Hand-over after the visit to the integrator

They equip navigation test laboratories and need a floor-standing dual-axis rate and position table. A round tabletop spins about its own axis, and the whole carriage tilts about a level axis. It tests inertial units and spacecraft attitude sensors. They expect 20 a year, each for a different laboratory.

- Unit under test, adapter plate included: up to 50 kg, centred up to 100 mm above the table face and within 20 mm of the spin axis. With its light baffle it is up to 400 mm high and no wider than the plate.
- Units come on existing 400 mm round adapter plates, held by M8 screws on eight rays 45° apart, at radii of 102, 130, 158 and 186 mm.
- Both axes turn endlessly, at 0.001 to 350 deg/s. Loaded acceleration is at least 100 deg/s² in tilt and 300 in spin. Position accuracy is 3 arc seconds.
- The unit needs 36 lines while turning, earth included, 12 of them at 5 A. Its harness ends in two MIL-DTL-38999 series III plugs, shell 19, and a nine-way D-sub.
- If power fails, the tilt axis must stop and hold any permitted load.
- For loading, the operator must be able to secure each axis by hand at every quarter turn. A secured axis must not be driven.
- The table face, when level, is 0.9 to 1.1 m above the floor, for loading from a trolley.
- The bay is 1,450 mm wide and 1,300 mm deep, including the largest unit as it turns over but not the cables. Floors are seldom level. The table may weigh 750 kg at most.
- Drives and controller stand in a separate cabinet on a 220 V, 16 A supply. The floor duct from the cabinet takes two cables; the unit's own lines go to test equipment beside the table.
- Clean indoor laboratory, near 20 °C.

Our shop mills, turns, grinds, cuts and folds sheet, welds, prints plastics and assembles. Regular suppliers cover forgings, castings, mouldings, extrusions, rubber, springs, heat treatment, coatings and circuit boards.

---

**What the unit does to the two axes**

The worst tilt load is a 50 kg unit centred 100 mm over the face, with the table on edge. If the face lies 140 mm from the tilt axis, that is 50 × 9.81 × 0.24 = 118 N m. In spin, a 20 mm offset gives 50 × 9.81 × 0.02 = 10 N m.

At the slow end, 0.001 deg/s is 3.6 arc seconds each second. Any play or stick-slip shows directly in the unit's data, so there should be no gear teeth and no rubbing seals.

**Two heads, and a table above the axis**

A single arm would leave one side of the table open. The carriage and unit weigh about 275 kg, and the bearings sit about 0.4 m from the middle, so one head would carry roughly 1.1 kN m of bending. Two heads share the weight at about 1.35 kN each. I take two heads, 724 mm apart inside.

Sinking the table below the tilt axis would bring the unit's centre near it. It would also need deep side arms and put the heads in a sensor's view. I keep the table above, on a compact housing, and balance it with weights below.

The adapter plate takes the middle 400 mm. Connectors and their trim posts need a ring outside it, which makes the tabletop 580 mm across. The nearest fitting is 208 mm from the centre, 8 mm clear of the plate.

A plate 400 mm across with a unit 400 mm high sweeps √(200² + 540²) = 576 mm about the tilt axis. With the axis at 850 mm and the deck at 152 mm there are 698 mm, so 122 mm remain. The level table face is then at 990 mm.

**Motors on the shafts**

A 100:1 reducer would let a small motor do the work, but 350 deg/s would need 5,800 rpm, and tooth error would enter the rate. Each axis therefore has a frameless torque motor directly on its shaft.

- **Tilt:** 65 N m rated, 130 peak. The weights fitted at delivery offset 57 N m, so the worst unit leaves 118 − 57 = 61 N m. Its 20 mm offset and the carriage's own 6 N m to the rear make that √(61² + 16²) = 63 N m. At peak, 67 N m remain for acceleration. Taking 275 kg at a gyration radius of 0.25 m, 100 deg/s² needs 17 × 1.75 = 30 N m.
- **Spin:** 32.5 N m rated, 65 peak. Table and unit are below 4 kg m², so 300 deg/s² needs at most 21 N m, plus 10 for the offset.

The weights are 80 mm steel discs, each with its own stud, so a stack can grow. Eight are fitted at delivery; ten more must come in the box, and are not in the model yet. Six stacks of three offset about 114 N m, which nearly balances the worst unit. They add about 19 kg, and 100 deg/s² then takes 34 N m of the 110 left at peak. Without a unit they would leave the motor 114 N m to hold, so the ten go on and come off with the unit, while the tilt axis is locked.

**Bearings that neither rattle nor bind**

Each tilt journal runs in a preloaded back-to-back pair of 100 mm bore angular-contact bearings. The spindle has a pair of 120 mm bore. With the table on edge, the unit's centre is about 195 mm from the middle of the spin pair, or 96 N m. Over the 58 mm between the rows that moment alone gives 1.7 kN each, a small load for this size.

Only the motor-side tilt pair is located. For a 10 K rise, the 510 mm aluminium housing grows about 0.05 mm more than the steel base. The other pair has 3 mm of room at each end and slides. Labyrinth gaps replace lip seals.

**Three arc seconds is one micrometre**

On a 150 mm encoder ring, 3 arc seconds is 1.1 µm at the rim, and no ring can be centred reliably to that. Each ring has two opposed readheads, whose average cancels eccentricity. At 26 bits a count is 0.02 arc seconds, giving about 190 counts a second at the slowest rate.

**Stopping, holding and locking**

A 160 N m permanent-magnet brake in the right head closes without power. It exceeds the 118 N m of the worst unit even with no weights fitted.

For loading, a 12 mm hand bolt enters one of four slots in a disc on the tilt axis, or in the underside of the tabletop. At the tilt disc, 120 N m on a 51 mm lever is 2.4 kN, so dowels carry that block and its bracket. A sensor at each bolt opens the enable loops of that axis's drive. The tilt drive parks on the brake at a slot, so the bolt moves unloaded.

**Frame and processes for twenty a year**

The base and pedestals are S235 plate, laser-cut, welded and stress-relieved. They need no patterns, and flat plates suit their box shapes. The deck, sole and top plates carry 3 mm of stock, which is milled and ground off after welding.

The heads are hollow and curved, with internal bosses, so they are sand-cast in iron. The tilting housing and drum are sand-cast in A356 aluminium to keep the moving mass down. Castings have 1° of draft and machined seats.

Trunnions and spindle are 42CrMo4, turned, with journal, shoulder and seating face ground in one holding. The tabletop is 28 mm stainless 304, milled and ground. Pockets 17 mm deep lighten it and leave ribs for the M8 threads. Aluminium would be lighter, but its threads would wear with frequent changes of unit.

The hoods are welded aluminium sheet. Bearings, motors, brake, encoders, slip rings and connectors are bought.

**Lines through two endless axes**

The shafts have 60 mm bores, which take 54 mm slip rings. The tilt ring has 60 ways for the unit, spin motor and encoder. The spin ring has the unit's 36, one of them the table's earth. One drive cable and one signal cable enter at the left pedestal, beside two sockets for the unit's lines. A board there gathers the encoder and interlock lines and makes the readheads' 5 V.

Leads part at keyed plugs on bridges in the left hood and the drum, and under the table. A coiled service loop lets the table be lifted to reach its plugs. Rubber grommets hold cables away from turning parts.

**Getting the heads in line**

Each pedestal has one dowel, on which it swivels. The empty heads go on first, with a mandrel through both bores. Shims are ground to level the axis, the pedestals are swivelled until the mandrel turns freely, the bolts are tightened, and the heads come off again.

The spindle, its bearings and motor are built into the housing, and the heads slide over the trunnion bearings. The whole carriage is then lowered onto the shims. Tilt motor, brake and encoder follow from outside, so they can later be reached by removing a hood; on the right, the lock comes off first. Table, drum, weights and hoods come next, then the locks, the board and the connector panel.

**Check against the brief**

- **50 kg at 100 mm height:** met with six stacks of three, once the ten extra weights are in the parts list. They leave 118 − 114 = 4 N m, and with the sideways offsets under 20, against 65 rated. The eight weights fitted at delivery would leave 63 N m, and that margin of 3% is less than the masses are known to.
- **20 mm offset:** met, 10 N m against 32.5.
- **Adapter plate and unit height:** met, with 8 mm and 122 mm clear, and M8 threads at all four radii on eight rays.
- **0.001 to 350 deg/s:** the motors are rated for 350; smoothness at the slow end is to be tested.
- **Acceleration:** sufficient by estimate, to be tested.
- **3 arc seconds:** to be tested after calibration.
- **Endless turning, 36 lines and the harness sockets:** met; both slip rings carry all 36, 12 of them at 5 A, to two shell 19 sockets and a nine-way D-sub.
- **Stop and hold:** holding is met, 160 N m against 118; stopping from full rate is to be tested.
- **Hand locks at quarter turns, with drive interlock:** met.
- **Face height:** met, 990 mm, between 900 and 1,100.
- **Bay:** met. Width is 1,276 of 1,450 mm from cable plug to swung lock handle; depth is 1,152 of 1,300 mm with the unit turning.
- **Uneven floors:** met by four M24 levelling feet. Each can lift its corner 8 mm with about half its lock nut engaged; over the 1,060 mm diagonal that takes a slope of 7 mm per metre.
- **Mass:** 600 to 700 kg by estimate, against 750 allowed; to be weighed.
- **Supply:** met; both motors at peak torque and full rate give 1.2 kW at the shafts, before losses, against 3.5 kVA.
- **Two cables from the cabinet:** met.
- **Clean laboratory near 20 °C:** met; labyrinths suit clean air, and the sliding bearing pair has 3 mm for 0.05 mm of growth.

The spin axis has no brake. With the table tilted, an off-centre unit can swing after a power cut and strike someone. The cabinet therefore needs a relay, not in the model yet, that falls closed whenever the spin drive is off and shorts the motor's leads. The motor then brakes the table but does not hold it; how fast the 10 N m of the offset still turns it is to be tested before release. With both axes at full rate the unit's edge passes at up to 4.5 m/s, and the model has no guard: a fence or door switch in the drives' enable loops must be settled with the buyer. A soft steel shield lies between spin motor and table; the stray field at the face is still to be measured.

design.py (build123d, millimetres) builds the pieces and their assembly, and ends with product, the parts list, where each made piece names the folder of its shop programs. Its other words: bodies: what moves as one, the first standing still; joins: how the copies of a body hold; joints: a tree, each at 0 in the pose drawn; cables: drawn only; order: each copy with the way it comes from, and how far; show: about six seconds of the product at work; carries: the load of its use; yearly: how many are made in a year; spec: the ratings, loads, sizes and flows of such a product; drives: what moves each axis; tools: tool points with their payload; tolerances: datums, sizes and fits that matter, by piece. Part 1 of 3:

FILE: design.py
"""Dual-axis rate and position table: a welded U-frame, a direct-drive tilt axis and a direct-drive spin axis."""
import math
from collections import namedtuple
from functools import cache

from build123d import *


# ---------------------------------------------------------------- standards
Thread = namedtuple("Thread", "pitch clear counterbore")
METRIC = {3: Thread(0.5, 3.4, 6.5), 4: Thread(0.7, 4.5, 8), 5: Thread(0.8, 5.5, 10), 6: Thread(1, 6.6, 11), 8: Thread(1.25, 9, 15),
          10: Thread(1.5, 11, 18), 12: Thread(1.75, 13.5, 20), 16: Thread(2, 17.5, 26)}
SINK = 2.24  # ISO 10642 head, in diameters
FIT = 0.04  # comes off every pilot and spigot that slides in
DOWEL_PLAY = 0.1  # round a dowel, in the piece that slips over it
EDGE = 0.5  # broken edges
LEAD = 1  # lead-in chamfers
SEAT_STOCK = 2.5  # the least that is milled off a casting's drafted side
GROMMET_T, SQUEEZE, SLIT = 8, 0.75, (30, 0.6)  # rubber sheet, oversize all round, slit from each hole to lay its cable in
DRAFT = 1  # degrees, on heads, housing and drum


def polar(r, angle):
    return (r * math.cos(math.radians(angle)), r * math.sin(math.radians(angle)))


def circle_of(d, count, start=0):
    return [polar(d / 2, start + k * 360 / count) for k in range(count)]


def corners(x, y, centre=(0, 0)):
    return [(centre[0] + i * x, centre[1] + j * y) for i, j in ((1, 1), (-1, 1), (-1, -1), (1, -1))]


def turned(points, angle):
    c, s = polar(1, angle)
    return [(x * c - y * s, x * s + y * c) for x, y in points]


def mirrored(half):
    return [*half, *[(-x, y) for x, y in reversed(half)]]


# ---------------------------------------------------------------- axes
AXIS_Z = 850  # the tilt axis over the floor
TILT = 49
HEAD_IN, HEAD_T = 362, 170  # from the middle to a head, and through it
HEAD_OUT = HEAD_IN + HEAD_T
POST_X = HEAD_IN + HEAD_T / 2
TABLE_D, TABLE_T, TABLE_FACE = 580, 28, 140
TABLE_Z = TABLE_FACE - TABLE_T

# ---------------------------------------------------------------- base
BASE_L, BASE_W, BASE_WALL = 1072, 686, 12
DECK_Z, DECK_T, DECK_LIP, DECK_R = 152, 22, 5, 8
WELD_STOCK = 3  # milled and ground off deck, sole and top plates after welding
SKIRT_Z, RELIEF_Z = 3, 16  # the walls' lower edge at the corners, and between them
PAD_X, PAD_Y = 345, 170  # where the corner pads begin
WALL_TOP = DECK_Z - DECK_T
INNER_X, INNER_Y = BASE_L / 2 - BASE_WALL, BASE_W / 2 - BASE_WALL
WINDOW_X, WINDOW_Z, WINDOW_BEVEL = (360, 510), 35, 18
LIFT_HOLES, LIFT_D = [(-306, 78), (306, 78)], 20
BEVEL_STRIP = (22, 4)
RIB_HOLE, RIB_LANES = (120, 56), (12, 36)  # cable way
FLOOR_T, FLOOR_L, FLOOR_W = 20, INNER_X - PAD_X - BASE_WALL, INNER_Y - PAD_Y
FOOT_X, FOOT_Y = INNER_X - FLOOR_L / 2, 295
FOOT_THREAD, FOOT_PITCH, FOOT_PAD_D, FOOT_PAD_T, FOOT_H, FOOT_KEY, FOOT_KEY_DEPTH = 24, 1.5, 68, 10, 53, 10, 12
FOOT_NUT_D, FOOT_NUT_T, TOMMY_D, TOMMY_DEPTH = 68, 20, 8, 10
COVER_L, COVER_W, COVER_T, COVER_R, COVER_LEDGE, SEAM = 580, 560, 3, 10, 22, 0.6
COVER_SCREWS = [*corners(278, 268), (0, 268), (0, -268), (278, 0), (-278, 0)]
CABLE_WAY = (100, 250)  # through deck, foot plate, top plate and shim

# ---------------------------------------------------------------- pedestals
SOLE_W, SOLE_T = 690, 22
COLUMN_W, COLUMN_H, COLUMN_WALL = 350, 300, 10
TOP_W, TOP_T, SHIM_T = 342, 22, 2
GUSSET_T, GUSSET_X, GUSSET_TOE = 15, 41, 3
SOLE_BOLT_X = 68  # the heads stand 7.5 from the gussets, whose fillet welds have a leg of 6
SOLE_BOLTS = [*corners(SOLE_BOLT_X, 202), *corners(SOLE_BOLT_X, 310)]
SOLE_DOWELS, SOLE_DOWEL_D = [(SOLE_BOLT_X, -256)], 10  # one only: the pedestal swivels on it until its bore points at the other
HEAD_BOLTS = [(x, y) for y in (158, -158) for x in (-65, 0, 65)]
HEAD_DOWELS, HEAD_DOWEL_D = [(33, 145), (-33, -145)], 8
HATCH_W, HATCH_H, HATCH_T, HATCH_R, HATCH_Z, HATCH_LEDGE = 164, 196, 3, 5, 108, 15
HATCH_SCREWS = corners(74, 90)
PANEL_SOCKETS = corners(42, 42, (0, -8))
BOARD_W, BOARD_H, BOARD_T, BOARD_STAND = 100, 80, 1.6, 10
BOARD_HOLES = corners(45, 35)
BOARD_PLUGS = {"cabinet": (19, -8), "slip ring": (22, 26), "readhead 1": (-29, -30), "readhead 2": (-6, -30), "brake": (12, -30), "lock": (27, -30)}
EARTH_STUD, EARTH_PAD, PANEL_STUD = (0, -65), (32, 0.3), (0, -8)  # every earth lug lies on bare metal, masked from the paint
WALL_PLUG = (0, 60)  # the tilt motor's, behind the connector panel
HEAD_SEAT_Z = DECK_Z + SOLE_T + COLUMN_H + TOP_T + SHIM_T

# ---------------------------------------------------------------- heads and hoods
HEAD_R, NECK_HALF, CHEEK_Y, BEVEL = 175, 147, -163, 28
FLANGE_HALF, FLANGE_T, NECK_FILLET, CROWN_EDGE = 172, 22, 2, 3
HEAD_FOOT = HEAD_SEAT_Z - AXIS_Z
HEAD_WALL, HEAD_INNER_WALL, HEAD_OUTER_WALL, CAST_R = 14, 16, 22, 6
HEAD_BOSS_D, HEAD_BOSS_H, HEAD_RIB, HEAD_RIB_H = 208, 70, 12, 60
MOUNT_PCD = 280  # stator flange, readheads, torque tabs and lock bracket
MOUNT_HOLES = circle_of(MOUNT_PCD, 12, 15)
MOUNT_R, MOUNT_HALF = polar(MOUNT_PCD / 2, 15)
MOUNT_PAIR = [(MOUNT_R, MOUNT_HALF), (MOUNT_R, -MOUNT_HALF)]
HEAD_CABLE_X, HEAD_CABLE_Y, HEAD_CABLE_D, HEAD_LANE, HEAD_LANE_ANGLE = 110, -138, 36, 10, 40
HEAD_CABLE_HOLES = mirrored([(HEAD_CABLE_X, HEAD_CABLE_Y)])
HOOD_R, HOOD_BOTTOM, HOOD_BEVEL, HOOD_DEPTH, HOOD_BAND, HOOD_PLATE, HOOD_BEND = 160, -178, 20, 63, 2, 3, 2
HOOD_FLANGE_R, HOOD_SCREW_R, HOOD_HOLE_D, HOOD_EDGE = 173, 167, 118, 2
HOOD_SCREWS = [*[polar(HOOD_SCREW_R, a) for a in range(0, 181, 45)], (-HOOD_SCREW_R, -110), (-85, -185), (85, -185), (HOOD_SCREW_R, -110)]
HOOD_OUT = HEAD_OUT + HOOD_DEPTH

# ---------------------------------------------------------------- bearing sets
Bearings = namedtuple("Bearings", "bore od width spacer slack sleeve_d flange_d pcd screws cap_d shoulder_d collar_d nut_d nut_t")
TILT_SET = Bearings(100, 150, 24, 10, 3, 168, 208, 188, 6, 202, 114, 136, 130, 18)  # 7020 P4, back to back
SPIN_SET = Bearings(120, 180, 28, 30, 0, 200, 244, 222, 8, 238, 136, 176, 155, 20)  # 7024 P4, back to back
SLEEVE_FLANGE, SLEEVE_PROUD, SLEEVE_LIP, RING_LAND = 14, 3, 8, 12
CAP_T, CAP_SPIGOT, LABYRINTH, LABYRINTH_DEPTH = 8, 5, 1, 4
CAP_NIP = 0.03  # a cap seats on its sleeve; its spigot is ground so much longer than the depth measured to its own set of rings
COLLAR_Z = -6  # a shaft's collar ends here, from the sleeve's face
NUT_PITCH, RELIEF_W, RELIEF_DEPTH = 2, 4, 1.5
SHAFT_BORE, TAIL_D = 60, 95
TAIL_PCD, TAIL_DOWEL_D = 78, 6
TAIL_SCREWS, TAIL_DOWEL = circle_of(TAIL_PCD, 6, 45), [polar(TAIL_PCD / 2, 62)]
JACK_THREADS = circle_of(TAIL_PCD, 3, 15)  # M6 rods in these let a rotor down against its magnets' pull, and draw it out
SHIELD_D, SHIELD_BORE, SHIELD_T, SHIELD_SCREWS = 226, 159, 1.5, circle_of(185, 4, 45)

# ---------------------------------------------------------------- motors, brake, encoders, slip rings and plugs
Motor = namedtuple("Motor", "od flange_d pcd rotor_d rotor_bore stack")
TILT_MOTOR = Motor(260, 296, MOUNT_PCD, 190, 156, 56)
SPIN_MOTOR = Motor(230, 262, 248, 170, 136, 36)
STATOR_FLANGE, END_TURNS, AIR_GAP = 8, 9, 1
TILT_STATOR_SCREWS = [p for k, p in enumerate(MOUNT_HOLES) if k not in (2, 3, 7, 10)]
SPIN_STATOR_SCREWS = [p for k, p in enumerate(circle_of(SPIN_MOTOR.pcd, 12)) if k % 3]
HUB_WEB, HUB_REACH, HUB_FLANGE, HUB_D, SPIGOT_H = 16, 19, 8, 140, 6
TAIL_OUT = 2  # a shaft's end, beyond the face that carries the torque tab
RING_D, RING_BORE, RING_T, RING_SCREWS = 150, 110, 10, circle_of(126, 6)
RING_SEAT = TAIL_OUT + HUB_WEB - SPIGOT_H
READ_GAP, READ_SIZE = 0.8, (16.5, 36, 17)
READ_R = RING_D / 2 + READ_GAP + READ_SIZE[0] / 2
READ_SCREWS = [(READ_R, 9), (READ_R, -9)]
BRACKET_T, BRACKET_IN, BRACKET_OUT, BRACKET_SLOT = 9, 76, 145, 2
SLIP_D, SLIP_FLANGE_D, SLIP_FLANGE_T, SLIP_CAP_D, SLIP_CAP_T, SLIP_STUB = 54, 90, 5, 44, 20, 16
TILT_SLIP_L, SPIN_SLIP_L = 170, 120
SLIP_SCREWS, SLIP_CAP_SCREWS = circle_of(TAIL_PCD, 3, 75), [(0, 14), (0, -14)]
TAB_T, TAB_BEND, TAB_W, TAB_TIP_W, TAB_TIP, TAB_RISE_X, TAB_END = 1.5, 1.5, 90, 44, -12, 118, 144
TAB_H = TAIL_OUT + HUB_WEB + SLIP_FLANGE_T + SLIP_CAP_T
TILT_TAIL = HEAD_OUT + STATOR_FLANGE + TAIL_OUT
BRAKE_D, BRAKE_BORE, BRAKE_POLE_BORE, BRAKE_L, BRAKE_RECESS, BRAKE_GRIP = 236, 140, 202, 45, 8, 10
BRAKE_SEAT, BRAKE_SCREWS = HEAD_BOSS_H - 3 - HEAD_T, circle_of(TILT_SET.pcd, 6, 30)  # the end of a head's boss
BRAKE_GAP, BRAKE_SHIM_T, ARMATURE_T, ARMATURE_WEB, ARMATURE_SCREWS = 0.5, 2, 17.5, 8, circle_of(122, 6, 30)
PLUG_W, PLUG_BODY, PLUG_H, PLUG_LATCH = {"Payload": 28, "Motor": 16, "Signal": 22}, 44, 12, 2
CARRIER, CARRIER_SCREWS = (62, 10, 2), mirrored([(27, 0)])
BRIDGE_T, BRIDGE_H, BRIDGE_X, BRIDGE_DECK, BRIDGE_LEG_W, BRIDGE_RISE, BRIDGE_END = 3, 33, -85, (66, 116), 18, 87, 107
BRIDGE_SCREWS = [polar(MOUNT_PCD / 2, a) for a in (135, 225)]
PAYLOAD_Y, MOTOR_Y, SIGNAL_Y = 16, 45, -45
BRIDGE_PLUGS = [(BRIDGE_X, y) for y in (PAYLOAD_Y, -PAYLOAD_Y, MOTOR_Y, SIGNAL_Y)]

# ---------------------------------------------------------------- tilting housing, drum and weights
HOUSING_X, HOUSING_Y, HOUSING_FRONT_HALF, HOUSING_SIDE_HALF = 255, 214, 76, 114
HOUSING_TOP, HOUSING_BOTTOM = 90, -92
REAR_Z, REAR_BOSS_D = HOUSING_BOTTOM - 3, 308
HOUSING_WALL, HOUSING_SIDE_WALL, HOUSING_ROOF, HOUSING_FLOOR = 14, 26, 14, 20
HOUSING_BOSS_D, HOUSING_BOSS_END = (262, 226), -2
CABLE_SLOT_R, CABLE_SLOT_W, CABLE_SLOT_ARC = 157, 44, 34  # a hand hole under the drum, below the left trunnion's mouth
LANE_R, SENSOR_LANE_Y, EARTH_LANE_Y = 145, 55, -54
HOUSING_EARTH = polar(143, 146)
TRUNNION_D, TRUNNION_T, TRUNNION_PILOT, TRUNNION_PILOT_H, TRUNNION_DOWEL_D = 180, 20, 110, 8, 8
TRUNNION_SPIGOT = TRUNNION_PILOT + 0.03  # tight at every limit of H6 and js5: it goes into the housing warmed to 60 C
TRUNNION_SCREWS, TRUNNION_DOWEL = circle_of(158, 8, 22.5), [polar(79, 0)]
DRUM_D, DRUM_H, DRUM_WALL, DRUM_FLANGE, DRUM_GRIP, DRUM_SCREWS = 368, 112, 15, 12, 10, circle_of(321, 6, 30)
END_D, END_T, END_SCREWS = 364, 12, circle_of(348, 6, 30)
WEIGHT_D, WEIGHT_H, WEIGHT_THREAD, WEIGHT_SPOTS = 80, 50, 10, circle_of(280, 6)
STACK_COUNT, STACK_SPOTS = 2, [WEIGHT_SPOTS[0], *WEIGHT_SPOTS[3:]]
TRIM_H, TRIM_SPOTS = 12, WEIGHT_SPOTS[1:3]  # the two front places carry a thin disc each
STUD_OUT = 11  # each weight carries its own stud, so a stack can have any height
BALANCE_D, BALANCE_T, BALANCE_COUNT, BALANCE_SCREWS = 330, 15, 2, circle_of(224, 3)  # counterweights inside the drum

# ---------------------------------------------------------------- tabletop
RAYS, RAY_HOLES = 8, range(102, 271, 28)
TABLE_HOLES = [polar(r, k * 360 / RAYS) for k in range(RAYS) for r in RAY_HOLES]
TABLE_SCREWS, TABLE_DOWEL, TABLE_DOWEL_D = circle_of(150, RAYS), [polar(75, 22.5)], 8
TABLE_PILOT, TABLE_PILOT_H = 80, 4
POCKET_R, POCKET_DEPTH, POCKET_CORNER, TABLE_RIB, LID_T, LID_LEDGE = (100, 280), 17, 12, 26, 3, 10
BOX_ANGLE, BLUE_ANGLE, POST_ANGLES, POST_R = -67.5, 112.5, (90, 135), RAY_HOLES[-2]
WIRE_GROOVE, WIRE_HOLE, PLUG_ROOM, TABLE_PLUG_R = 18, (240, 26, 100), (186, 34), 64
LID_SCREWS = [(106, 17), (106, -17), polar(274, 17), polar(274, -17)]
BLUE_R = 252
TABLE_EARTH_R = 208
BOX_IN, BOX_R, BOX_H, BOX_EAR, BOX_CORNER, BOX_ROOF = 208, 289, 26, 14, 5, 5
BOX_SCREWS = [polar(r, a) for a in (22.5, -22.5) for r in RAY_HOLES[-2:]]
BOX_ROOM = (246, 54, 140)
RED_AT, DSUB_AT = (246, -36), (246, 42)
DSUB_CUT, DSUB_SCREWS = (11.4, 20.5), [(DSUB_AT[0], DSUB_AT[1] + 12.5), (DSUB_AT[0], DSUB_AT[1] - 12.5)]  # IEC 60807-3, shell E, mounted from behind
DSUB_ROOM, DSUB_PANEL, DSUB_REAR = (16, 35), 1.5, 11
JACK_D, JACK_PITCH, JACK_L, JACK_HOLE = 2.84, 0.635, 6.4, 3.1  # 4-40 UNC
POST_D, POST_H, PAD_W, PAD_T = 50, 42, 66, 4
SOCKET_FLANGE, SOCKET_FLANGE_T, SOCKET_D, SOCKET_H, SOCKET_REAR, SOCKET_REAR_D, SOCKET_HOLE = 36.5, 2.5, 31.7, 17, 7, 28, 29.5  # MIL-DTL-38999 III, shell 19
SOCKET_SCREWS = corners(14.7, 14.7)

# ---------------------------------------------------------------- locks; y points at what is locked, from the block's end
DISC_D, DISC_T, DISC_SUNK, DISC_PILOT_H = 112, 27, 3, 4
DISC_SCREWS, DISC_TAPS = circle_of(80, 6, 15), circle_of(44, 4, 20)
SPOOL_D = 104
BLOCK_L, BLOCK_W, BLOCK_BASE, BLOCK_BODY, BLOCK_H, BLOCK_GAP = 96, 62, 6, 32, 26, 10
BLOCK_SCREWS = corners(23.5, 32, (0, -52))
BOLT_D, BOLT_Z, BOLT_L, BOLT_OUT, BOLT_TRAVEL, BOLT_HOLE_DEPTH = 12, 14, 90, 6, 14, 12
HANDLE_Y, HANDLE_D, HANDLE_L, HANDLE_SEAT, KNOB_D, GATE_W = -51, 8, 44, 4, 16, 8.4
BOLT_SLOT = (14, 12.1)  # close across the turning; the length takes up stack and heat
GROOVES, GROOVE_D, GROOVE_W = (-25,), 9.4, 2.2  # one greased O-ring, squeezed 13%
SENSOR_Y = -82  # the bolt's tail leaves the sensor before its nose reaches a slot
SENSOR_ROOM = (16, BOLT_Z)  # takes the sensor's nut, and keeps the block's steel out of its free zone (IEC 60947-5-2)
BLOCK_DOWELS, PROP_DOWELS, LOCK_DOWEL_D = [(10, -22), (-10, -64)], mirrored([(36, -151)]), 8  # they carry the tilt lock's load
LOCK_Y = -DISC_D / 2 - BLOCK_GAP
LOCK_R = HOUSING_Y + BOLT_Z
LOCK_ANGLES = (0, 90, 180, 270)
PROP_W, PROP_Y, PROP_CHANNEL, PROP_FACE, PROP_GRIP = 92, (-160, -78), 50, 16, 20  # the bracket behind the hood
PROP_H = HOOD_DEPTH - HOOD_PLATE
BLOCK_ROUND = 8

DOWN = (Align.CENTER, Align.CENTER, Align.MAX)
UP = (Align.CENTER, Align.CENTER, Align.MIN)


# ================================================================ features
def face_at(z, below=False):
    """A work plane at that height; holes go into the piece under it, or over it for a face that looks down."""
    return Plane((0, 0, z), (1, 0, 0), (0, 0, -1 if below else 1))


def on(plane, points):
    """Places on a work plane; on a level one, the points keep the piece's own x and y."""
    flip = -1 if plane.z_dir.Z < -0.99 else 1
    return [plane.location * Pos(x, flip * y) for x, y in points]


def holes(plane, points, d, depth):
    with Locations(*on(plane, points)):
        Cylinder(d / 2, depth, align=DOWN, mode=Mode.SUBTRACT)


def tapped(plane, points, d, depth):
    """Blind threads, with the tap drill three pitches deeper."""
    holes(plane, points, d, depth)
    holes(plane, points, d - METRIC[d].pitch, depth + 3 * METRIC[d].pitch)


def counterbored(plane, points, d, depth, sunk=None):
    holes(plane, points, METRIC[d].clear, depth)
    holes(plane, points, METRIC[d].counterbore, sunk or d + 0.5)


def countersunk(plane, points, d, depth):
    holes(plane, points, METRIC[d].clear, depth)
    with Locations(*on(plane, points)):
        Cone(d / 2, SINK * d / 2, (SINK - 1) * d / 2, align=DOWN, mode=Mode.SUBTRACT)


def broken(section):
    """The points (r, z) of a turned section, from corners (diameter, z) or (diameter, z, chamfer)."""
    plain, points = [Vector(c[0] / 2, c[1]) for c in section], []
    for k, corner in enumerate(section):
        here, near = plain[k], (plain[k - 1], plain[(k + 1) % len(plain)])
        points += [here + (p - here).normalized() * corner[2] for p in near] if len(corner) > 2 else [here]
    return [(p.X, p.Y) for p in points]


def half_section(section):
    with BuildSketch(Plane.XZ) as sketch:
        with BuildLine():
            Polyline(*broken(section), close=True)
        make_face()
    return sketch.sketch


def ring_section(bore, d, height, edge=EDGE):
    return [(bore, 0, edge), (d, 0, edge), (d, height, edge), (bore, height, edge)]


def outline(points, radius=0):
    with BuildSketch() as sketch:
        with BuildLine():
            Polyline(*points, close=True)
        make_face()
        if radius:
            fillet(sketch.vertices(), radius)
    return sketch.sketch


def arch(r, lower, radius=0):
    """A half round on top of the points that run down its right side, and their mirror image."""
    with BuildSketch() as sketch:
        with BuildLine():
            CenterArc((0, 0), r, 0, 180)
            Polyline(*reversed(mirrored([(r, 0), *lower])))
        make_face()
        if radius:
            fillet([v for v in sketch.vertices() if v.Y < -1], radius)
    return sketch.sketch


def rounded_cut(z, size, radius, depth, centre=(0, 0)):
    with BuildSketch(Plane.XY.offset(z)) as sketch:
        with Locations(centre):
            RectangleRounded(*size, radius)
    return Solid.extrude(sketch.sketch.face(), (0, 0, -depth))


def bolt_slots(planes):
    with BuildSketch(*planes) as sketch:
        SlotOverall(*BOLT_SLOT)
    return [Solid.extrude(face, -plane.z_dir * BOLT_HOLE_DEPTH) for face, plane in zip(sketch.sketch.faces(), planes)]


def grommet(opening, ways):
    """A plug for that opening; ways: (place, the cable's diameter, the angle of its slit)."""
    with BuildPart() as part:
        with BuildSketch():
            add(opening)
            for place, d, angle in ways:
                with Locations(place):
                    Circle((d - SQUEEZE) / 2, mode=Mode.SUBTRACT)
                    Rectangle(*SLIT, angle, (Align.MIN, Align.CENTER), Mode.SUBTRACT)
        extrude(amount=GROMMET_T, dir=(0, 0, 1))
    return part.part


# ================================================================ base: a weldment of laser-cut plate
@cache
def make_deck_plate():
    top = face_at(DECK_T)
    with BuildPart() as part:
        with BuildSketch():
            RectangleRounded(BASE_L + 2 * DECK_LIP, BASE_W + 2 * DECK_LIP, DECK_R)
            RectangleRounded(COVER_L - 2 * COVER_LEDGE, COVER_W - 2 * COVER_LEDGE, 20, mode=Mode.SUBTRACT)
            with Locations((POST_X, 0), (-POST_X, 0)):
                RectangleRounded(*CABLE_WAY, 20, mode=Mode.SUBTRACT)
        extrude(amount=DECK_T)
        add(rounded_cut(DECK_T, (COVER_L + 2 * SEAM, COVER_W + 2 * SEAM), COVER_R + SEAM, COVER_T), mode=Mode.SUBTRACT)
        tapped(face_at(DECK_T - COVER_T), COVER_SCREWS, 3, 7)
        holes(top, on_deck(SOLE_BOLTS), 16, DECK_T)
        holes(top, on_deck(SOLE_DOWELS), SOLE_DOWEL_D, 16)
    return part.part


def on_deck(points):
    return [(s * (POST_X + x), s * y) for s in (-1, 1) for x, y in points]


@cache
def make_long_wall():
    (near, far), bevel = WINDOW_X, WINDOW_BEVEL
    window = [(far - bevel, WALL_TOP), (far, WALL_TOP - bevel), (far, WINDOW_Z + bevel), (far - bevel, WINDOW_Z),
              (near + bevel, WINDOW_Z), (near, WINDOW_Z + bevel), (near, WALL_TOP - bevel), (near + bevel, WALL_TOP)]
    with BuildPart() as part:
        extrude(outline(mirrored([(PAD_X, RELIEF_Z), (PAD_X, SKIRT_Z), (BASE_L / 2, SKIRT_Z), (BASE_L / 2, WALL_TOP), *window])), BASE_WALL, dir=(0, 0, 1))
        holes(face_at(BASE_WALL), LIFT_HOLES, LIFT_D, BASE_WALL)
    return part.part


@cache
def make_end_wall():
    with BuildPart() as part:
        extrude(outline(mirrored([(PAD_Y, RELIEF_Z), (PAD_Y, SKIRT_Z), (INNER_Y, SKIRT_Z), (INNER_Y, WALL_TOP)])), BASE_WALL, dir=(0, 0, 1))
    return part.part


@cache
def make_cross_rib():
    with BuildPart() as part:
        with BuildSketch():
            Rectangle(2 * INNER_Y, WALL_TOP - RELIEF_Z)
            SlotOverall(*RIB_HOLE, mode=Mode.SUBTRACT)
        extrude(amount=BASE_WALL)
    return part.part


@cache
def make_rib_grommet():
    return grommet(SlotOverall(*[size + 2 * SQUEEZE for size in RIB_HOLE]), [((s * x, 0), d, 90) for x, d in zip(RIB_LANES, (4, 5)) for s in (1, -1)])


@cache
def make_pocket_back():
    with BuildPart() as part:
        Box(FLOOR_L, WALL_TOP - RELIEF_Z, BASE_WALL, align=UP)
    return part.part


FLOOR_HOLE = [(0, FOOT_Y - PAD_Y - FLOOR_W / 2)]


@cache
def make_pocket_floor():
    with BuildPart() as part:
        Box(FLOOR_L, FLOOR_W, FLOOR_T, align=UP)
        holes(face_at(FLOOR_T), FLOOR_HOLE, FOOT_THREAD, FLOOR_T)
    return part.part


@cache
def make_pocket_bevel():  # carries a window's lower corner on through its pocket
    with BuildPart() as part:
        Box(BEVEL_STRIP[0], FLOOR_W, BEVEL_STRIP[1], align=UP)
    return part.part


FOOT_SECTION = [(0, 0), (FOOT_PAD_D, 0, LEAD), (FOOT_PAD_D, FOOT_PAD_T, LEAD), (FOOT_THREAD - 2.4, FOOT_PAD_T), (FOOT_THREAD - 2.4, FOOT_PAD_T + 3),
                (FOOT_THREAD, FOOT_PAD_T + 3), (FOOT_THREAD, FOOT_H, 1.2), (0, FOOT_H)]


@cache
def make_levelling_foot():
    with BuildPart() as part:
        revolve(half_section(FOOT_SECTION))
        with BuildSketch(face_at(FOOT_H)):
            RegularPolygon(FOOT_KEY / 2, 6, major_radius=False)
        extrude(amount=-FOOT_KEY_DEPTH, mode=Mode.SUBTRACT)
        holes(face_at(FOOT_H), [(0, 0)], FOOT_KEY, FOOT_KEY_DEPTH + 4)
    return part.part


FOOT_NUT_SECTION = [(FOOT_THREAD, 0), (FOOT_NUT_D, 0, LEAD), (FOOT_NUT_D, FOOT_NUT_T, 2), (FOOT_THREAD, FOOT_NUT_T)]


def side_of(d, z, angle=0):
    """The work plane that touches a round of that diameter at that height."""
    return Plane((*polar(d / 2, angle), z), (0, 0, 1), (*polar(1, angle), 0))


@cache
def make_foot_nut():
    with BuildPart() as part:
        revolve(half_section(FOOT_NUT_SECTION))
        for angle in (0, 180):  # for a hook spanner
            holes(side_of(FOOT_NUT_D, FOOT_NUT_T / 2, angle), [(0, 0)], TOMMY_D, TOMMY_DEPTH)
    return part.part


@cache
def make_deck_cover():
    with BuildPart() as part:
        with BuildSketch():
            RectangleRounded(COVER_L, COVER_W, COVER_R)
        extrude(amount=COVER_T)
        countersunk(face_at(COVER_T), COVER_SCREWS, 3, COVER_T)
    return part.part


# ================================================================ pedestals: weldments
def seat_plate(width, thickness):
    with BuildSketch() as sketch:
        RectangleRounded(HEAD_T, width, 4)
        RectangleRounded(*CABLE_WAY, 20, mode=Mode.SUBTRACT)
    return Solid.extrude(sketch.face(), (0, 0, thickness))


@cache
def make_sole_plate():
    with BuildPart() as part:
        add(seat_plate(SOLE_W, SOLE_T))
        holes(face_at(SOLE_T), SOLE_BOLTS, METRIC[16].clear, SOLE_T)
        holes(face_at(SOLE_T), SOLE_DOWELS, SOLE_DOWEL_D, SOLE_T)
    return part.part


@cache
def make_top_plate():
    with BuildPart() as part:
        add(seat_plate(TOP_W, TOP_T))
        holes(face_at(TOP_T), HEAD_BOLTS, 12, TOP_T)
        holes(face_at(TOP_T), HEAD_DOWELS, HEAD_DOWEL_D, 12)
    return part.part


@cache
def make_head_shim():  # ground to level the tilt axis
    with BuildPart() as part:
        add(seat_plate(TOP_W, SHIM_T))
        holes(face_at(SHIM_T), HEAD_BOLTS, METRIC[12].clear, SHIM_T)
        holes(face_at(SHIM_T), HEAD_DOWELS, HEAD_DOWEL_D + 1, SHIM_T)
    return part.part


HATCH_AT = (0, HATCH_Z - COLUMN_H / 2)


def behind_hatch(points):
    return [(x, y + HATCH_AT[1]) for x, y in points]


@cache
def make_outer_wall():
    with BuildPart() as part:
        Box(COLUMN_W, COLUMN_H, COLUMN_WALL, align=UP)
        add(rounded_cut(COLUMN_WALL, (HATCH_W - 2 * HATCH_LEDGE, HATCH_H - 2 * HATCH_LEDGE), 10, COLUMN_WALL, HATCH_AT), mode=Mode.SUBTRACT)
        add(rounded_cut(COLUMN_WALL, (HATCH_W + 2 * SEAM, HATCH_H + 2 * SEAM), HATCH_R + SEAM, HATCH_T, HATCH_AT), mode=Mode.SUBTRACT)
        holes(face_at(COLUMN_WALL), behind_hatch(HATCH_SCREWS), 3, COLUMN_WALL)
    return part.part


def carrier_screws(centres):
    return [(x + u, y + v) for x, y in centres for u, v in CARRIER_SCREWS]


@cache
def make_inner_wall():
    with BuildPart() as part:
        Box(COLUMN_W, COLUMN_H, COLUMN_WALL, align=UP)
        tapped(face_at(COLUMN_WALL), behind_hatch([*BOARD_HOLES, *carrier_screws([WALL_PLUG])]), 3, 6)
        tapped(face_at(COLUMN_WALL), behind_hatch([EARTH_STUD]), 4, 6)
        holes(face_at(COLUMN_WALL), behind_hatch([EARTH_STUD]), *EARTH_PAD)
    return part.part


@cache
def make_column_end():
    with BuildPart() as part:
        Box(HEAD_T - 2 * COLUMN_WALL, COLUMN_H, COLUMN_WALL, align=UP)
    return part.part


@cache
def make_gusset():
    reach = (SOLE_W - COLUMN_W) / 2 - GUSSET_TOE
    with BuildPart() as part:
        extrude(outline([(0, 0), (reach, 0), (reach, 2), (2, COLUMN_H - 1), (0, COLUMN_H - 1)]), GUSSET_T, dir=(0, 0, 1))
    return part.part


@cache
def make_hatch():
    with BuildPart() as part:
        with BuildSketch():
            RectangleRounded(HATCH_W, HATCH_H, HATCH_R)
        extrude(amount=HATCH_T)
        countersunk(face_at(HATCH_T), HATCH_SCREWS, 3, HATCH_T)
    return part.part


def socket_screws(centres):
    return [(x + u, y + v) for x, y in centres for u, v in SOCKET_SCREWS]


@cache
def make_connector_panel():
    with BuildPart() as part:
        add(make_hatch())
        holes(face_at(HATCH_T), PANEL_SOCKETS, SOCKET_HOLE, HATCH_T)
        holes(face_at(HATCH_T), socket_screws(PANEL_SOCKETS), 3, HATCH_T)
        holes(face_at(HATCH_T), [PANEL_STUD], 4, HATCH_T)
    return part.part


@cache
def make_interface_board():
    with BuildPart() as part:
        Box(BOARD_W, BOARD_H, BOARD_T, align=UP)
        holes(face_at(BOARD_T), BOARD_HOLES, 3.2, BOARD_T)
    return part.part


# ================================================================ heads: z runs outward along the tilt axis, from the outer face
def drafted(length):
    return length * math.tan(math.radians(DRAFT))


def head_outline(inset, foot, flange=False):
    """The crown, cheeks, bevels and neck, down to y = foot."""
    shift, neck, top = inset * math.tan(math.radians(22.5)), NECK_HALF - inset, HEAD_FOOT + FLANGE_T
    lowest = [(neck, top), (FLANGE_HALF - inset, top), (FLANGE_HALF - inset, foot)] if flange else [(neck, foot)]
    with BuildSketch() as sketch:
        add(arch(HEAD_R - inset, [(HEAD_R - inset, CHEEK_Y + shift), (neck, CHEEK_Y - BEVEL + shift), *lowest]))
        if flange:
            fillet([v for v in sketch.vertices() if math.isclose(abs(v.X), neck)], NECK_FILLET)
    return sketch.sketch


@cache
def head_room(foot):
    """What the core leaves hollow, round the bearing boss and its ribs."""
    floor, roof = HEAD_INNER_WALL - HEAD_T, -HEAD_OUTER_WALL
    with BuildPart() as part:
        extrude(head_outline(HEAD_WALL + 1, foot).moved(Pos(0, 0, floor)), roof - floor, dir=(0, 0, 1))
        with BuildSketch(Plane.XY.offset(floor)):
            with PolarLocations(HEAD_R / 2, 3, 0, 270):
                Rectangle(HEAD_R, HEAD_RIB)
        extrude(amount=HEAD_RIB_H - HEAD_INNER_WALL, mode=Mode.SUBTRACT)
        with Locations((0, 0, floor)):
            Cylinder(HEAD_BOSS_D / 2, HEAD_BOSS_H - HEAD_INNER_WALL, align=UP, mode=Mode.SUBTRACT)
        rib_ends = [e for e in part.edges().filter_by(Axis.Z) if math.isclose(e.length, HEAD_RIB_H - HEAD_INNER_WALL) and min(abs(e.center().X), abs(e.center().Y)) > 1]
        fillet([*rib_ends, *[e for e in part.edges() if e.center().Y > foot + 1 and min(abs(e.center().Z - floor), abs(e.center().Z - roof)) < 0.01]], CAST_R)
    return part.part


def sleeve_screws(s):
    return circle_of(s.pcd, s.screws)


def cap_screws(s):
    return circle_of(s.pcd, s.screws, 180 / s.screws)


def sleeve_seat(plane, s, depth):
    """The bore, the recess for the flange and the tapped holes that take a bearing sleeve."""
    sunk = SLEEVE_FLANGE - SLEEVE_PROUD
    holes(plane, [(0, 0)], s.sleeve_d, depth)
    holes(plane, [(0, 0)], s.flange_d + 1, sunk)
    tapped(plane.offset(-sunk), sleeve_screws(s), 6, 14)


HEAD_SOLE = Plane((0, HEAD_FOOT, -HEAD_T / 2), (0, 0, 1), (0, -1, 0))


def under_head(points):
    return [(x, -y) for x, y in points]


def head_body(stock=0):
    """Drafted from the outer face, with stock on both faces; under the foot there is always stock."""
    with BuildPart() as part:
        loft([head_outline(drafted(-z), HEAD_FOOT - SEAT_STOCK - drafted(HEAD_T + stock + z), flange=True).moved(Pos(0, 0, z)) for z in (stock, -HEAD_T - stock)], ruled=True)
    return part.part


@cache
def make_head():
    outer = face_at(0)
    with BuildPart() as part:
        add(head_body())
        split(bisect_by=HEAD_SOLE, keep=Keep.BOTTOM)
        fillet([e for e in part.edges().group_by(Axis.Z)[0] if e.center().Y > CHEEK_Y], CROWN_EDGE)
        add(head_room(HEAD_FOOT - 1), mode=Mode.SUBTRACT)
        holes(outer, [(0, 0)], TILT_MOTOR.od, HEAD_OUTER_WALL + 1)
        holes(outer, HEAD_CABLE_HOLES, HEAD_CABLE_D, HEAD_OUTER_WALL + CAST_R)
        sleeve_seat(face_at(-HEAD_T, below=True), TILT_SET, HEAD_BOSS_H)
        holes(outer, [(0, 0)], HEAD_BOSS_D + 4, -BRAKE_SEAT)
        tapped(face_at(BRAKE_SEAT), BRAKE_SCREWS, 6, 12)
        tapped(outer, MOUNT_HOLES, 6, 14)
        tapped(outer, HOOD_SCREWS, 5, 11)
        holes(outer, PROP_DOWELS, LOCK_DOWEL_D, 12)
        holes(HEAD_SOLE, under_head(HEAD_BOLTS), METRIC[12].clear, FLANGE_T)
        holes(HEAD_SOLE, under_head(HEAD_DOWELS), HEAD_DOWEL_D + DOWEL_PLAY, 14)
    return part.part


@cache
def make_head_grommet():  # bears the weight of the cables that hang in the pedestal
    return grommet(Circle(HEAD_CABLE_D / 2 + SQUEEZE), [((HEAD_LANE, 0), 6.5, 0), ((-HEAD_LANE, 0), 6.5, 180), ((0, 0), 5, 90)])


# ================================================================ hoods: a rolled band welded between a flange and a face
def hood_outline(r, radius):
    grown = r - HOOD_R
    shift, bottom = grown * math.tan(math.radians(22.5)), HOOD_BOTTOM - grown
    return arch(r, [(r, HOOD_BOTTOM + HOOD_BEVEL - shift), (HOOD_R - HOOD_BEVEL + shift, bottom)], radius)


HOOD_BAND_H, HOOD_SEAM = HOOD_DEPTH - 2 * HOOD_PLATE, 0.4


@cache
def make_hood_band():
    with BuildPart() as part:
        with BuildSketch():
            add(hood_outline(HOOD_R, HOOD_BEND + HOOD_BAND))
            add(hood_outline(HOOD_R - HOOD_BAND, HOOD_BEND), mode=Mode.SUBTRACT)
            with Locations((0, HOOD_BOTTOM)):
                Rectangle(HOOD_SEAM, 4 * HOOD_BAND, mode=Mode.SUBTRACT)
        extrude(amount=HOOD_BAND_H, dir=(0, 0, 1))
    return part.part


@cache
def make_hood_flange():
    with BuildPart() as part:
        with BuildSketch():
            add(hood_outline(HOOD_FLANGE_R, 6))
            add(hood_outline(HOOD_R - 3 * HOOD_BAND, HOOD_BEND), mode=Mode.SUBTRACT)
        extrude(amount=HOOD_PLATE, dir=(0, 0, 1))
        holes(face_at(HOOD_PLATE), HOOD_SCREWS, METRIC[5].clear, HOOD_PLATE)
    return part.part


@cache
def make_plain_hood_face():
    with BuildPart() as part:
        extrude(hood_outline(HOOD_R, HOOD_BEND + HOOD_BAND), HOOD_PLATE, dir=(0, 0, 1))
        fillet(part.edges().group_by(Axis.Z)[-1], HOOD_EDGE)
    return part.part


def at_tilt_lock(points):
    return [(x, y + LOCK_Y) for x, y in points]


@cache
def make_lock_hood_face():
    top = face_at(HOOD_PLATE)
    with BuildPart() as part:
        add(make_plain_hood_face())
        holes(top, [(0, 0)], HOOD_HOLE_D, HOOD_PLATE)
        holes(top, at_tilt_lock(BLOCK_SCREWS), METRIC[5].clear + 1, HOOD_PLATE)
        holes(top, at_tilt_lock(BLOCK_DOWELS), LOCK_DOWEL_D + 2, HOOD_PLATE)
        holes(top, at_tilt_lock([(0, SENSOR_Y)]), SENSOR_ROOM[0] + 1, HOOD_PLATE)
    return part.part


# ================================================================ bearing sets: z runs from the sleeve's face toward the shaft's tail
def first_bearing(s):
    return CAP_SPIGOT + s.slack


def last_bearing_end(s):
    return first_bearing(s) + 2 * s.width + s.spacer


def sleeve_length(s):
    return last_bearing_end(s) + s.slack + SLEEVE_LIP


def sleeve_section(s):
    end, lip, body = sleeve_length(s), s.od - RING_LAND, s.sleeve_d - FIT
    return [(s.od, 0, LEAD), (s.flange_d, 0, EDGE), (s.flange_d, SLEEVE_FLANGE, EDGE), (body, SLEEVE_FLANGE), (body, end, LEAD),
            (lip, end, EDGE), (lip, end - SLEEVE_LIP, EDGE), (s.od, end - SLEEVE_LIP)]


def sleeve(s):
    mouth = face_at(0, below=True)
    with BuildPart() as part:
        revolve(half_section(sleeve_section(s)))
        counterbored(mouth, sleeve_screws(s), 6, SLEEVE_FLANGE)
        holes(mouth, cap_screws(s), 6, SLEEVE_FLANGE)
    return part.part


@cache
def make_tilt_sleeve():
    return sleeve(TILT_SET)


@cache
def make_spin_sleeve():
    with BuildPart() as part:
        add(sleeve(SPIN_SET))
        tapped(face_at(sleeve_length(SPIN_SET)), SHIELD_SCREWS, 4, 8)
    return part.part


def cap_section(s):
    """The spigot clamps the outer rings; bore and counterbore form a labyrinth with the shaft's collar."""
    top, end, bore, mouth = -CAP_T, CAP_SPIGOT + CAP_NIP, s.shoulder_d + LABYRINTH, s.collar_d + LABYRINTH
    return [(mouth, top, EDGE), (s.cap_d, top, LEAD), (s.cap_d, 0, EDGE), (s.od - 0.1, 0), (s.od - 0.1, end, EDGE),
            (s.od - RING_LAND, end, EDGE), (s.od - RING_LAND, 1), (bore, 1, EDGE), (bore, top + LABYRINTH_DEPTH, EDGE), (mouth, top + LABYRINTH_DEPTH)]


def bearing_cap(s):
    with BuildPart() as part:
        revolve(half_section(cap_section(s)))
        holes(face_at(0), cap_screws(s), METRIC[6].clear, CAP_T)
    return part.part


@cache
def make_tilt_cap():
    return bearing_cap(TILT_SET)


@cache
def make_spin_cap():
    return bearing_cap(SPIN_SET)


def inner_spacer_section(s):
    return ring_section(s.bore + 0.1, s.shoulder_d, s.spacer)


def outer_spacer_section(s, height=None):
    return ring_section(s.od - RING_LAND, s.od - 0.1, height or s.spacer, 0.3 if height else EDGE)


def plain_turned(section):
    with BuildPart() as part:
        revolve(half_section(section))
    return part.part


def make_tilt_inner_spacer():  # each pair is lapped to set the preload
    return plain_turned(inner_spacer_section(TILT_SET))


def make_tilt_outer_spacer():
    return plain_turned(outer_spacer_section(TILT_SET))


def make_spin_inner_spacer():
    return plain_turned(inner_spacer_section(SPIN_SET))


def make_spin_outer_spacer():
    return plain_turned(outer_spacer_section(SPIN_SET))


def make_locating_ring():  # on the motor side only: the pair on the lock side slides with heat
    return plain_turned(outer_spacer_section(TILT_SET, TILT_SET.slack))


@cache
def make_magnetic_shield():
    with BuildPart() as part:
        with BuildSketch():
            Circle(SHIELD_D / 2)
            Circle(SHIELD_BORE / 2, mode=Mode.SUBTRACT)
        extrude(amount=SHIELD_T)
        holes(face_at(SHIELD_T), SHIELD_SCREWS, METRIC[4].clear, SHIELD_T)
    return part.part


# ================================================================ shafts: z runs from the seating face toward the tail
TRUNNION_SLEEVE, TRUNNION_L = HEAD_IN - SLEEVE_PROUD - HOUSING_X, TILT_TAIL - HOUSING_X
SPINDLE_SLEEVE, SPINDLE_L = TABLE_Z - HOUSING_TOP - SLEEVE_PROUD, TABLE_Z - REAR_Z + TAIL_OUT


def nut_thread(s, sleeve_z):
    """Where the locknut's thread begins and ends on a shaft."""
    start = sleeve_z + last_bearing_end(s) + RELIEF_W / 2
    return start, start + s.nut_t


def shaft_tail(s, sleeve_z, length):
    """Collar, shoulder, journal, thread relief, thread and hub pilot, then back into the bore."""
    collar, shoulder, (start, end), root = sleeve_z + COLLAR_Z, sleeve_z + first_bearing(s), nut_thread(s, sleeve_z), s.bore - 2 * RELIEF_DEPTH
    return [(s.collar_d, collar, EDGE), (s.shoulder_d, collar), (s.shoulder_d, shoulder, EDGE), (s.bore, shoulder), (s.bore, start - RELIEF_W), (root, start - RELIEF_W),
            (root, start), (s.bore, start), (s.bore, end, 1.5), (TAIL_D - FIT, end), (TAIL_D - FIT, length, LEAD), (SHAFT_BORE, length, LEAD)]


def tail_holes(length):
    tapped(face_at(length), TAIL_SCREWS, 6, 13)
    holes(face_at(length), TAIL_DOWEL, TAIL_DOWEL_D, 10)


TRUNNION_SECTION = [(SHAFT_BORE, -TRUNNION_PILOT_H, 2), (TRUNNION_SPIGOT, -TRUNNION_PILOT_H, LEAD), (TRUNNION_SPIGOT, 0), (TRUNNION_D, 0, LEAD),
                    (TRUNNION_D, TRUNNION_T, LEAD), (TILT_SET.collar_d, TRUNNION_T), *shaft_tail(TILT_SET, TRUNNION_SLEEVE, TRUNNION_L)]
SPINDLE_SECTION = [(SHAFT_BORE, -TABLE_PILOT_H, 2), (TABLE_PILOT - FIT, -TABLE_PILOT_H, LEAD), (TABLE_PILOT - FIT, 0), (SPIN_SET.collar_d, 0, EDGE),
                   *shaft_tail(SPIN_SET, SPINDLE_SLEEVE, SPINDLE_L)]


@cache
def make_trunnion():
    with BuildPart() as part:
        revolve(half_section(TRUNNION_SECTION))
        holes(face_at(TRUNNION_T), TRUNNION_SCREWS, METRIC[10].clear, TRUNNION_T)
        holes(face_at(0, below=True), TRUNNION_DOWEL, TRUNNION_DOWEL_D + DOWEL_PLAY, 12)
        tail_holes(TRUNNION_L)
    return part.part


@cache
def make_spindle():
    seat, flange = face_at(0, below=True), SPINDLE_SLEEVE + COLLAR_Z
    with BuildPart() as part:
        revolve(half_section(SPINDLE_SECTION))
        holes(seat, TABLE_SCREWS, 10, flange)
        holes(seat, turned(TABLE_DOWEL, -45), TABLE_DOWEL_D, 8)
        tail_holes(SPINDLE_L)
    return part.part


# ================================================================ hubs: z runs outward from the shaft's end
def rotor_screws(m):
    return circle_of(m.rotor_bore + 16, 6)


def hub_section(m):
    """The bore runs the hub's whole length: it is HUB_REACH on its shaft before the magnets reach the stator's iron."""
    back, seat, pilot = -HUB_REACH - m.stack, HUB_WEB - SPIGOT_H, m.rotor_bore - FIT
    return [(TAIL_D, back, LEAD), (pilot, back, LEAD), (pilot, -HUB_REACH), (m.rotor_d - 6, -HUB_REACH, EDGE), (m.rotor_d - 6, HUB_FLANGE - HUB_REACH, EDGE),
            (HUB_D, HUB_FLANGE - HUB_REACH), (HUB_D, seat, EDGE), (RING_BORE - FIT, seat), (RING_BORE - FIT, HUB_WEB, LEAD), (SLIP_D + 0.1, HUB_WEB, LEAD),
            (SLIP_D + 0.1, 0, EDGE), (TAIL_D, 0)]


def rotor_hub(m):
    web = face_at(HUB_WEB)
    with BuildPart() as part:
        revolve(half_section(hub_section(m)))
        counterbored(web, TAIL_SCREWS, 6, HUB_WEB)
        holes(web, TAIL_DOWEL, TAIL_DOWEL_D + DOWEL_PLAY, HUB_WEB)
        tapped(web, SLIP_SCREWS, 4, 9)
        holes(web, JACK_THREADS, 6, HUB_WEB)
        holes(face_at(HUB_FLANGE - HUB_REACH), rotor_screws(m), METRIC[5].clear, HUB_FLANGE)
    return part.part


@cache
def make_tilt_rotor_hub():
    return rotor_hub(TILT_MOTOR)


@cache
def make_spin_rotor_hub():  # carries the encoder ring too
    with BuildPart() as part:
        add(rotor_hub(SPIN_MOTOR))
        tapped(face_at(HUB_WEB - SPIGOT_H), RING_SCREWS, 4, 8)
    return part.part


SPOOL_SEAT, SPOOL_L = HEAD_OUT + RING_SEAT - TILT_TAIL, HOOD_OUT - DISC_SUNK - TILT_TAIL
SPOOL_PILOT = TILT_TAIL - HEAD_OUT - BRAKE_SEAT - BRAKE_L - BRAKE_GAP - ARMATURE_T - BRAKE_SHIM_T
SPOOL_SECTION = [(TAIL_D, -SPOOL_PILOT - SPIGOT_H, LEAD), (SPOOL_D - FIT, -SPOOL_PILOT - SPIGOT_H, EDGE), (SPOOL_D - FIT, -SPOOL_PILOT), (HUB_D, -SPOOL_PILOT, EDGE),
                 (HUB_D, SPOOL_SEAT, EDGE), (RING_BORE - FIT, SPOOL_SEAT), (RING_BORE - FIT, SPOOL_SEAT + SPIGOT_H, LEAD),
                 (SPOOL_D, SPOOL_SEAT + SPIGOT_H), (SPOOL_D, SPOOL_L, EDGE), (SHAFT_BORE, SPOOL_L, LEAD), (SHAFT_BORE, 0, EDGE), (TAIL_D, 0)]
HUB_GRIP = HUB_WEB - 6.5


@cache
def make_encoder_hub():  # carries the brake's armature, the tilt encoder's ring and the lock disc
    with BuildPart() as part:
        revolve(half_section(SPOOL_SECTION))
        counterbored(face_at(SPOOL_L), TAIL_SCREWS, 6, SPOOL_L, SPOOL_L - HUB_GRIP)
        tapped(face_at(SPOOL_L), DISC_SCREWS, 6, 12)
        holes(face_at(0, below=True), TAIL_DOWEL, TAIL_DOWEL_D + DOWEL_PLAY, 12)
        tapped(face_at(SPOOL_SEAT), RING_SCREWS, 4, 8)
        tapped(face_at(-SPOOL_PILOT, below=True), ARMATURE_SCREWS, 6, 13)
    return part.part


@cache
def make_brake_shim():  # ground to set the brake's air gap cold: the warm housing widens it by 0.25, and the brake closes 1
    with BuildPart() as part:
        with BuildSketch():
            Circle(HUB_D / 2)
            Circle(SPOOL_D / 2 + EDGE, mode=Mode.SUBTRACT)
        extrude(amount=BRAKE_SHIM_T)
        holes(face_at(BRAKE_SHIM_T), ARMATURE_SCREWS, METRIC[6].clear, BRAKE_SHIM_T)
    return part.part

@cache
def make_readhead_bracket():  # slotted, to set the readhead's gap
    half, wing = READ_SIZE[1] / 2 + 2, MOUNT_HALF + 9
    shape = [(BRACKET_IN, -half), (READ_R + 12, -half), (MOUNT_R - 12, -wing), (BRACKET_OUT, -wing), (BRACKET_OUT, wing), (MOUNT_R - 12, wing), (READ_R + 12, half), (BRACKET_IN, half)]
    with BuildPart() as part:
        with BuildSketch():
            add(outline([(x - READ_R, y) for x, y in shape], 6))
            with Locations(*[(x - READ_R, y) for x, y in MOUNT_PAIR]):
                SlotCenterToCenter(BRACKET_SLOT, METRIC[6].clear, mode=Mode.SUBTRACT)
        extrude(amount=BRACKET_T)
        holes(face_at(BRACKET_T), [(0, y) for _, y in READ_SCREWS], 3, BRACKET_T)
    return part.part


@cache
def make_torque_tab():  # thin, so that it stops the slip ring's core from turning and no more
    with BuildPart() as part:
        with BuildLine(Plane.XZ):
            FilletPolyline((TAB_TIP, TAB_H + TAB_T / 2), (TAB_RISE_X, TAB_H + TAB_T / 2), (TAB_RISE_X, TAB_T / 2), (TAB_END, TAB_T / 2), radius=TAB_BEND + TAB_T / 2)
        with BuildSketch(Plane.XZ) as side:
            trace(Plane.XZ.to_local_coords(Wire(part.pending_edges)), TAB_T)
        extrude(side.sketch, TAB_W / 2, both=True)
        extrude(outline([(x, y) for y, x in mirrored([(TAB_TIP_W / 2, TAB_TIP), (TAB_W / 2, TAB_RISE_X - 15), (TAB_W / 2, TAB_END)])]), TAB_H + TAB_T, dir=(0, 0, 1), mode=Mode.INTERSECT)
        holes(face_at(TAB_H + TAB_T), SLIP_CAP_SCREWS, METRIC[3].clear + 0.6, TAB_T)
        holes(face_at(TAB_T), MOUNT_PAIR, METRIC[6].clear, TAB_T)
    return part.part


def bridge_outline(end):
    """The deck, and a leg that runs out to y = end on each side."""
    (length, width), leg = BRIDGE_DECK, BRIDGE_SCREWS[0][0]
    flanks = [[(width / 2, BRIDGE_X + s * length / 2), (BRIDGE_RISE - 3 * BRIDGE_T, leg + s * BRIDGE_LEG_W / 2), (end, leg + s * BRIDGE_LEG_W / 2)] for s in (1, -1)]
    return outline([(x, y) for y, x in mirrored([*flanks[0], *reversed(flanks[1])])], 2)


@cache
def make_plug_bridge():  # holds the plugs of a slip ring clear of the hub
    foot, deck = BRIDGE_T / 2, BRIDGE_H - BRIDGE_T / 2
    with BuildPart() as part:
        with BuildSketch(Plane.YZ):
            with BuildLine():
                FilletPolyline(*mirrored([(BRIDGE_END, foot), (BRIDGE_RISE, foot), (BRIDGE_RISE, deck)]), radius=1.5 * BRIDGE_T)
            trace(line_width=BRIDGE_T)
        extrude(amount=MOUNT_PCD / 2, dir=(-1, 0, 0))
        extrude(bridge_outline(BRIDGE_END), BRIDGE_H, dir=(0, 0, 1), mode=Mode.INTERSECT)
        holes(face_at(BRIDGE_H), carrier_screws(BRIDGE_PLUGS), 3, BRIDGE_T)
        holes(face_at(BRIDGE_T), BRIDGE_SCREWS, METRIC[6].clear + LEAD, BRIDGE_T)
    return part.part


# ================================================================ tilting housing: the origin is where the axes cross, z is the spin axis
def octagon(inset, side=None, front=None):
    """The housing's plan, its walls moved in by inset."""
    run, rise = HOUSING_X - HOUSING_FRONT_HALF, HOUSING_Y - HOUSING_SIDE_HALF
    slope = rise / run
    cross = HOUSING_Y + slope * HOUSING_FRONT_HALF - inset * math.hypot(1, slope)
    x, back, fore = side or HOUSING_X - inset, HOUSING_Y - inset, front or HOUSING_Y - inset
    return mirrored([((cross - fore) / slope, -fore), (x, slope * x - cross), (x, cross - slope * x), ((cross - back) / slope, back)])


def housing_body(low, high):
    """Drafted from the rear face, with stock on the two sides and the front."""
    stock = {z: SEAT_STOCK + drafted(high - z) for z in (low, high)}
    with BuildPart() as part:
        loft([outline(octagon(drafted(z - HOUSING_BOTTOM), HOUSING_X + extra, HOUSING_Y + extra)).moved(Pos(0, 0, z)) for z, extra in stock.items()], ruled=True)
    return part.part


@cache
def housing_room():
    floor, roof = REAR_Z + HOUSING_FLOOR, HOUSING_TOP - HOUSING_ROOF
    with BuildPart() as part:
        extrude(outline(octagon(HOUSING_WALL + 1, HOUSING_X - HOUSING_SIDE_WALL), 20).moved(Pos(0, 0, floor)), roof - floor, dir=(0, 0, 1))
        with Locations((0, 0, HOUSING_BOSS_END)):
            Cone(HOUSING_BOSS_D[1] / 2, HOUSING_BOSS_D[0] / 2, roof - HOUSING_BOSS_END, align=UP, mode=Mode.SUBTRACT)
        fillet([e for e in part.edges() if min(abs(e.center().Z - floor), abs(e.center().Z - roof)) < 0.01], CAST_R)
    return part.part


def at_spin_lock(points):
    return [(x, y + TABLE_Z - BLOCK_GAP) for x, y in points]


def cable_slot(grown=0):
    with BuildSketch() as sketch:
        SlotArc(Edge.make_circle(CABLE_SLOT_R, Plane.XY, 180 - CABLE_SLOT_ARC / 2, 180 + CABLE_SLOT_ARC / 2), CABLE_SLOT_W + 2 * grown)
    return sketch.sketch


def grommet_lane(y):
    """Where a cable passes the housing's grommet; y as on the plug bridge, which lies upside down."""
    return (-math.sqrt(LANE_R ** 2 - y ** 2), -y)


@cache
def make_housing_grommet():  # holds the cables clear of the spin hub as the housing turns over
    ways = ((PAYLOAD_Y, 7), (-PAYLOAD_Y, 7), (MOTOR_Y, 7), (SIGNAL_Y, 6), (SENSOR_LANE_Y, 4), (EARTH_LANE_Y, 3))
    return grommet(cable_slot(SQUEEZE), [(grommet_lane(y), d, 0) for y, d in ways])


HOUSING_SIDES = [Plane((s * HOUSING_X, 0, 0), (0, s, 0), (s, 0, 0)) for s in (-1, 1)]
HOUSING_FRONT = Plane((0, -HOUSING_Y, 0), (1, 0, 0), (0, -1, 0))
SPIN_MOUNTS = [*[p for angle in (0, 90, 270) for p in turned(MOUNT_PAIR, angle)], *BRIDGE_SCREWS]


@cache
def make_tilting_housing():
    rear = face_at(REAR_Z, below=True)
    with BuildPart() as part:
        add(housing_body(HOUSING_BOTTOM, HOUSING_TOP))
        for seat in (*HOUSING_SIDES, HOUSING_FRONT):
            split(bisect_by=seat, keep=Keep.BOTTOM)
        with Locations((0, 0, REAR_Z)):
            Cylinder((REAR_BOSS_D - 0.1) / 2, HOUSING_BOTTOM - REAR_Z, align=UP)
        add(housing_room(), mode=Mode.SUBTRACT)
        sleeve_seat(face_at(HOUSING_TOP), SPIN_SET, HOUSING_TOP - HOUSING_BOSS_END)
        holes(rear, [(0, 0)], SPIN_MOTOR.od, HOUSING_FLOOR)
        holes(rear, [(0, 0)], SPIN_MOTOR.flange_d + 1, STATOR_FLANGE)
        holes(rear, SPIN_STATOR_SCREWS, 6, HOUSING_FLOOR)
        holes(rear, SPIN_MOUNTS, 6, HOUSING_FLOOR)
        tapped(rear, [HOUSING_EARTH], 4, 8)
        tapped(face_at(HOUSING_BOTTOM, below=True), DRUM_SCREWS, 6, 12)
        extrude(cable_slot().moved(Pos(0, 0, REAR_Z)), HOUSING_FLOOR, dir=(0, 0, 1), mode=Mode.SUBTRACT)
        for side in HOUSING_SIDES:
            holes(side, [(0, 0)], TRUNNION_PILOT, HOUSING_SIDE_WALL)
            tapped(side, TRUNNION_SCREWS, 10, 17)
            holes(side, TRUNNION_DOWEL, TRUNNION_DOWEL_D, 14)
        tapped(HOUSING_FRONT, at_spin_lock(BLOCK_SCREWS), 5, 9.5)
        holes(HOUSING_FRONT, at_spin_lock([(0, SENSOR_Y)]), 8, HOUSING_WALL + 1)
    return part.part


def drum_shell(stock=0):
    """z runs away from the housing. The outside narrows that way, and so does the inside toward the flange."""
    low, high, bore, inside = -stock, DRUM_H + stock, REAR_BOSS_D - 2 * stock, DRUM_D - 2 * drafted(DRUM_H) - 2 * DRUM_WALL
    with BuildPart() as part:
        revolve(half_section([(bore - drafted(15 * stock), low), (DRUM_D - 2 * drafted(low), low), (DRUM_D - 2 * drafted(high), high), (inside + 2 * drafted(high - DRUM_FLANGE), high),
                              (inside, DRUM_FLANGE), (bore, DRUM_FLANGE)]))
        fillet(part.edges().filter_by(GeomType.CIRCLE).filter_by_position(Axis.Z, DRUM_FLANGE, DRUM_FLANGE).sort_by(SortBy.RADIUS)[-1], CAST_R / 2)
    return part.part
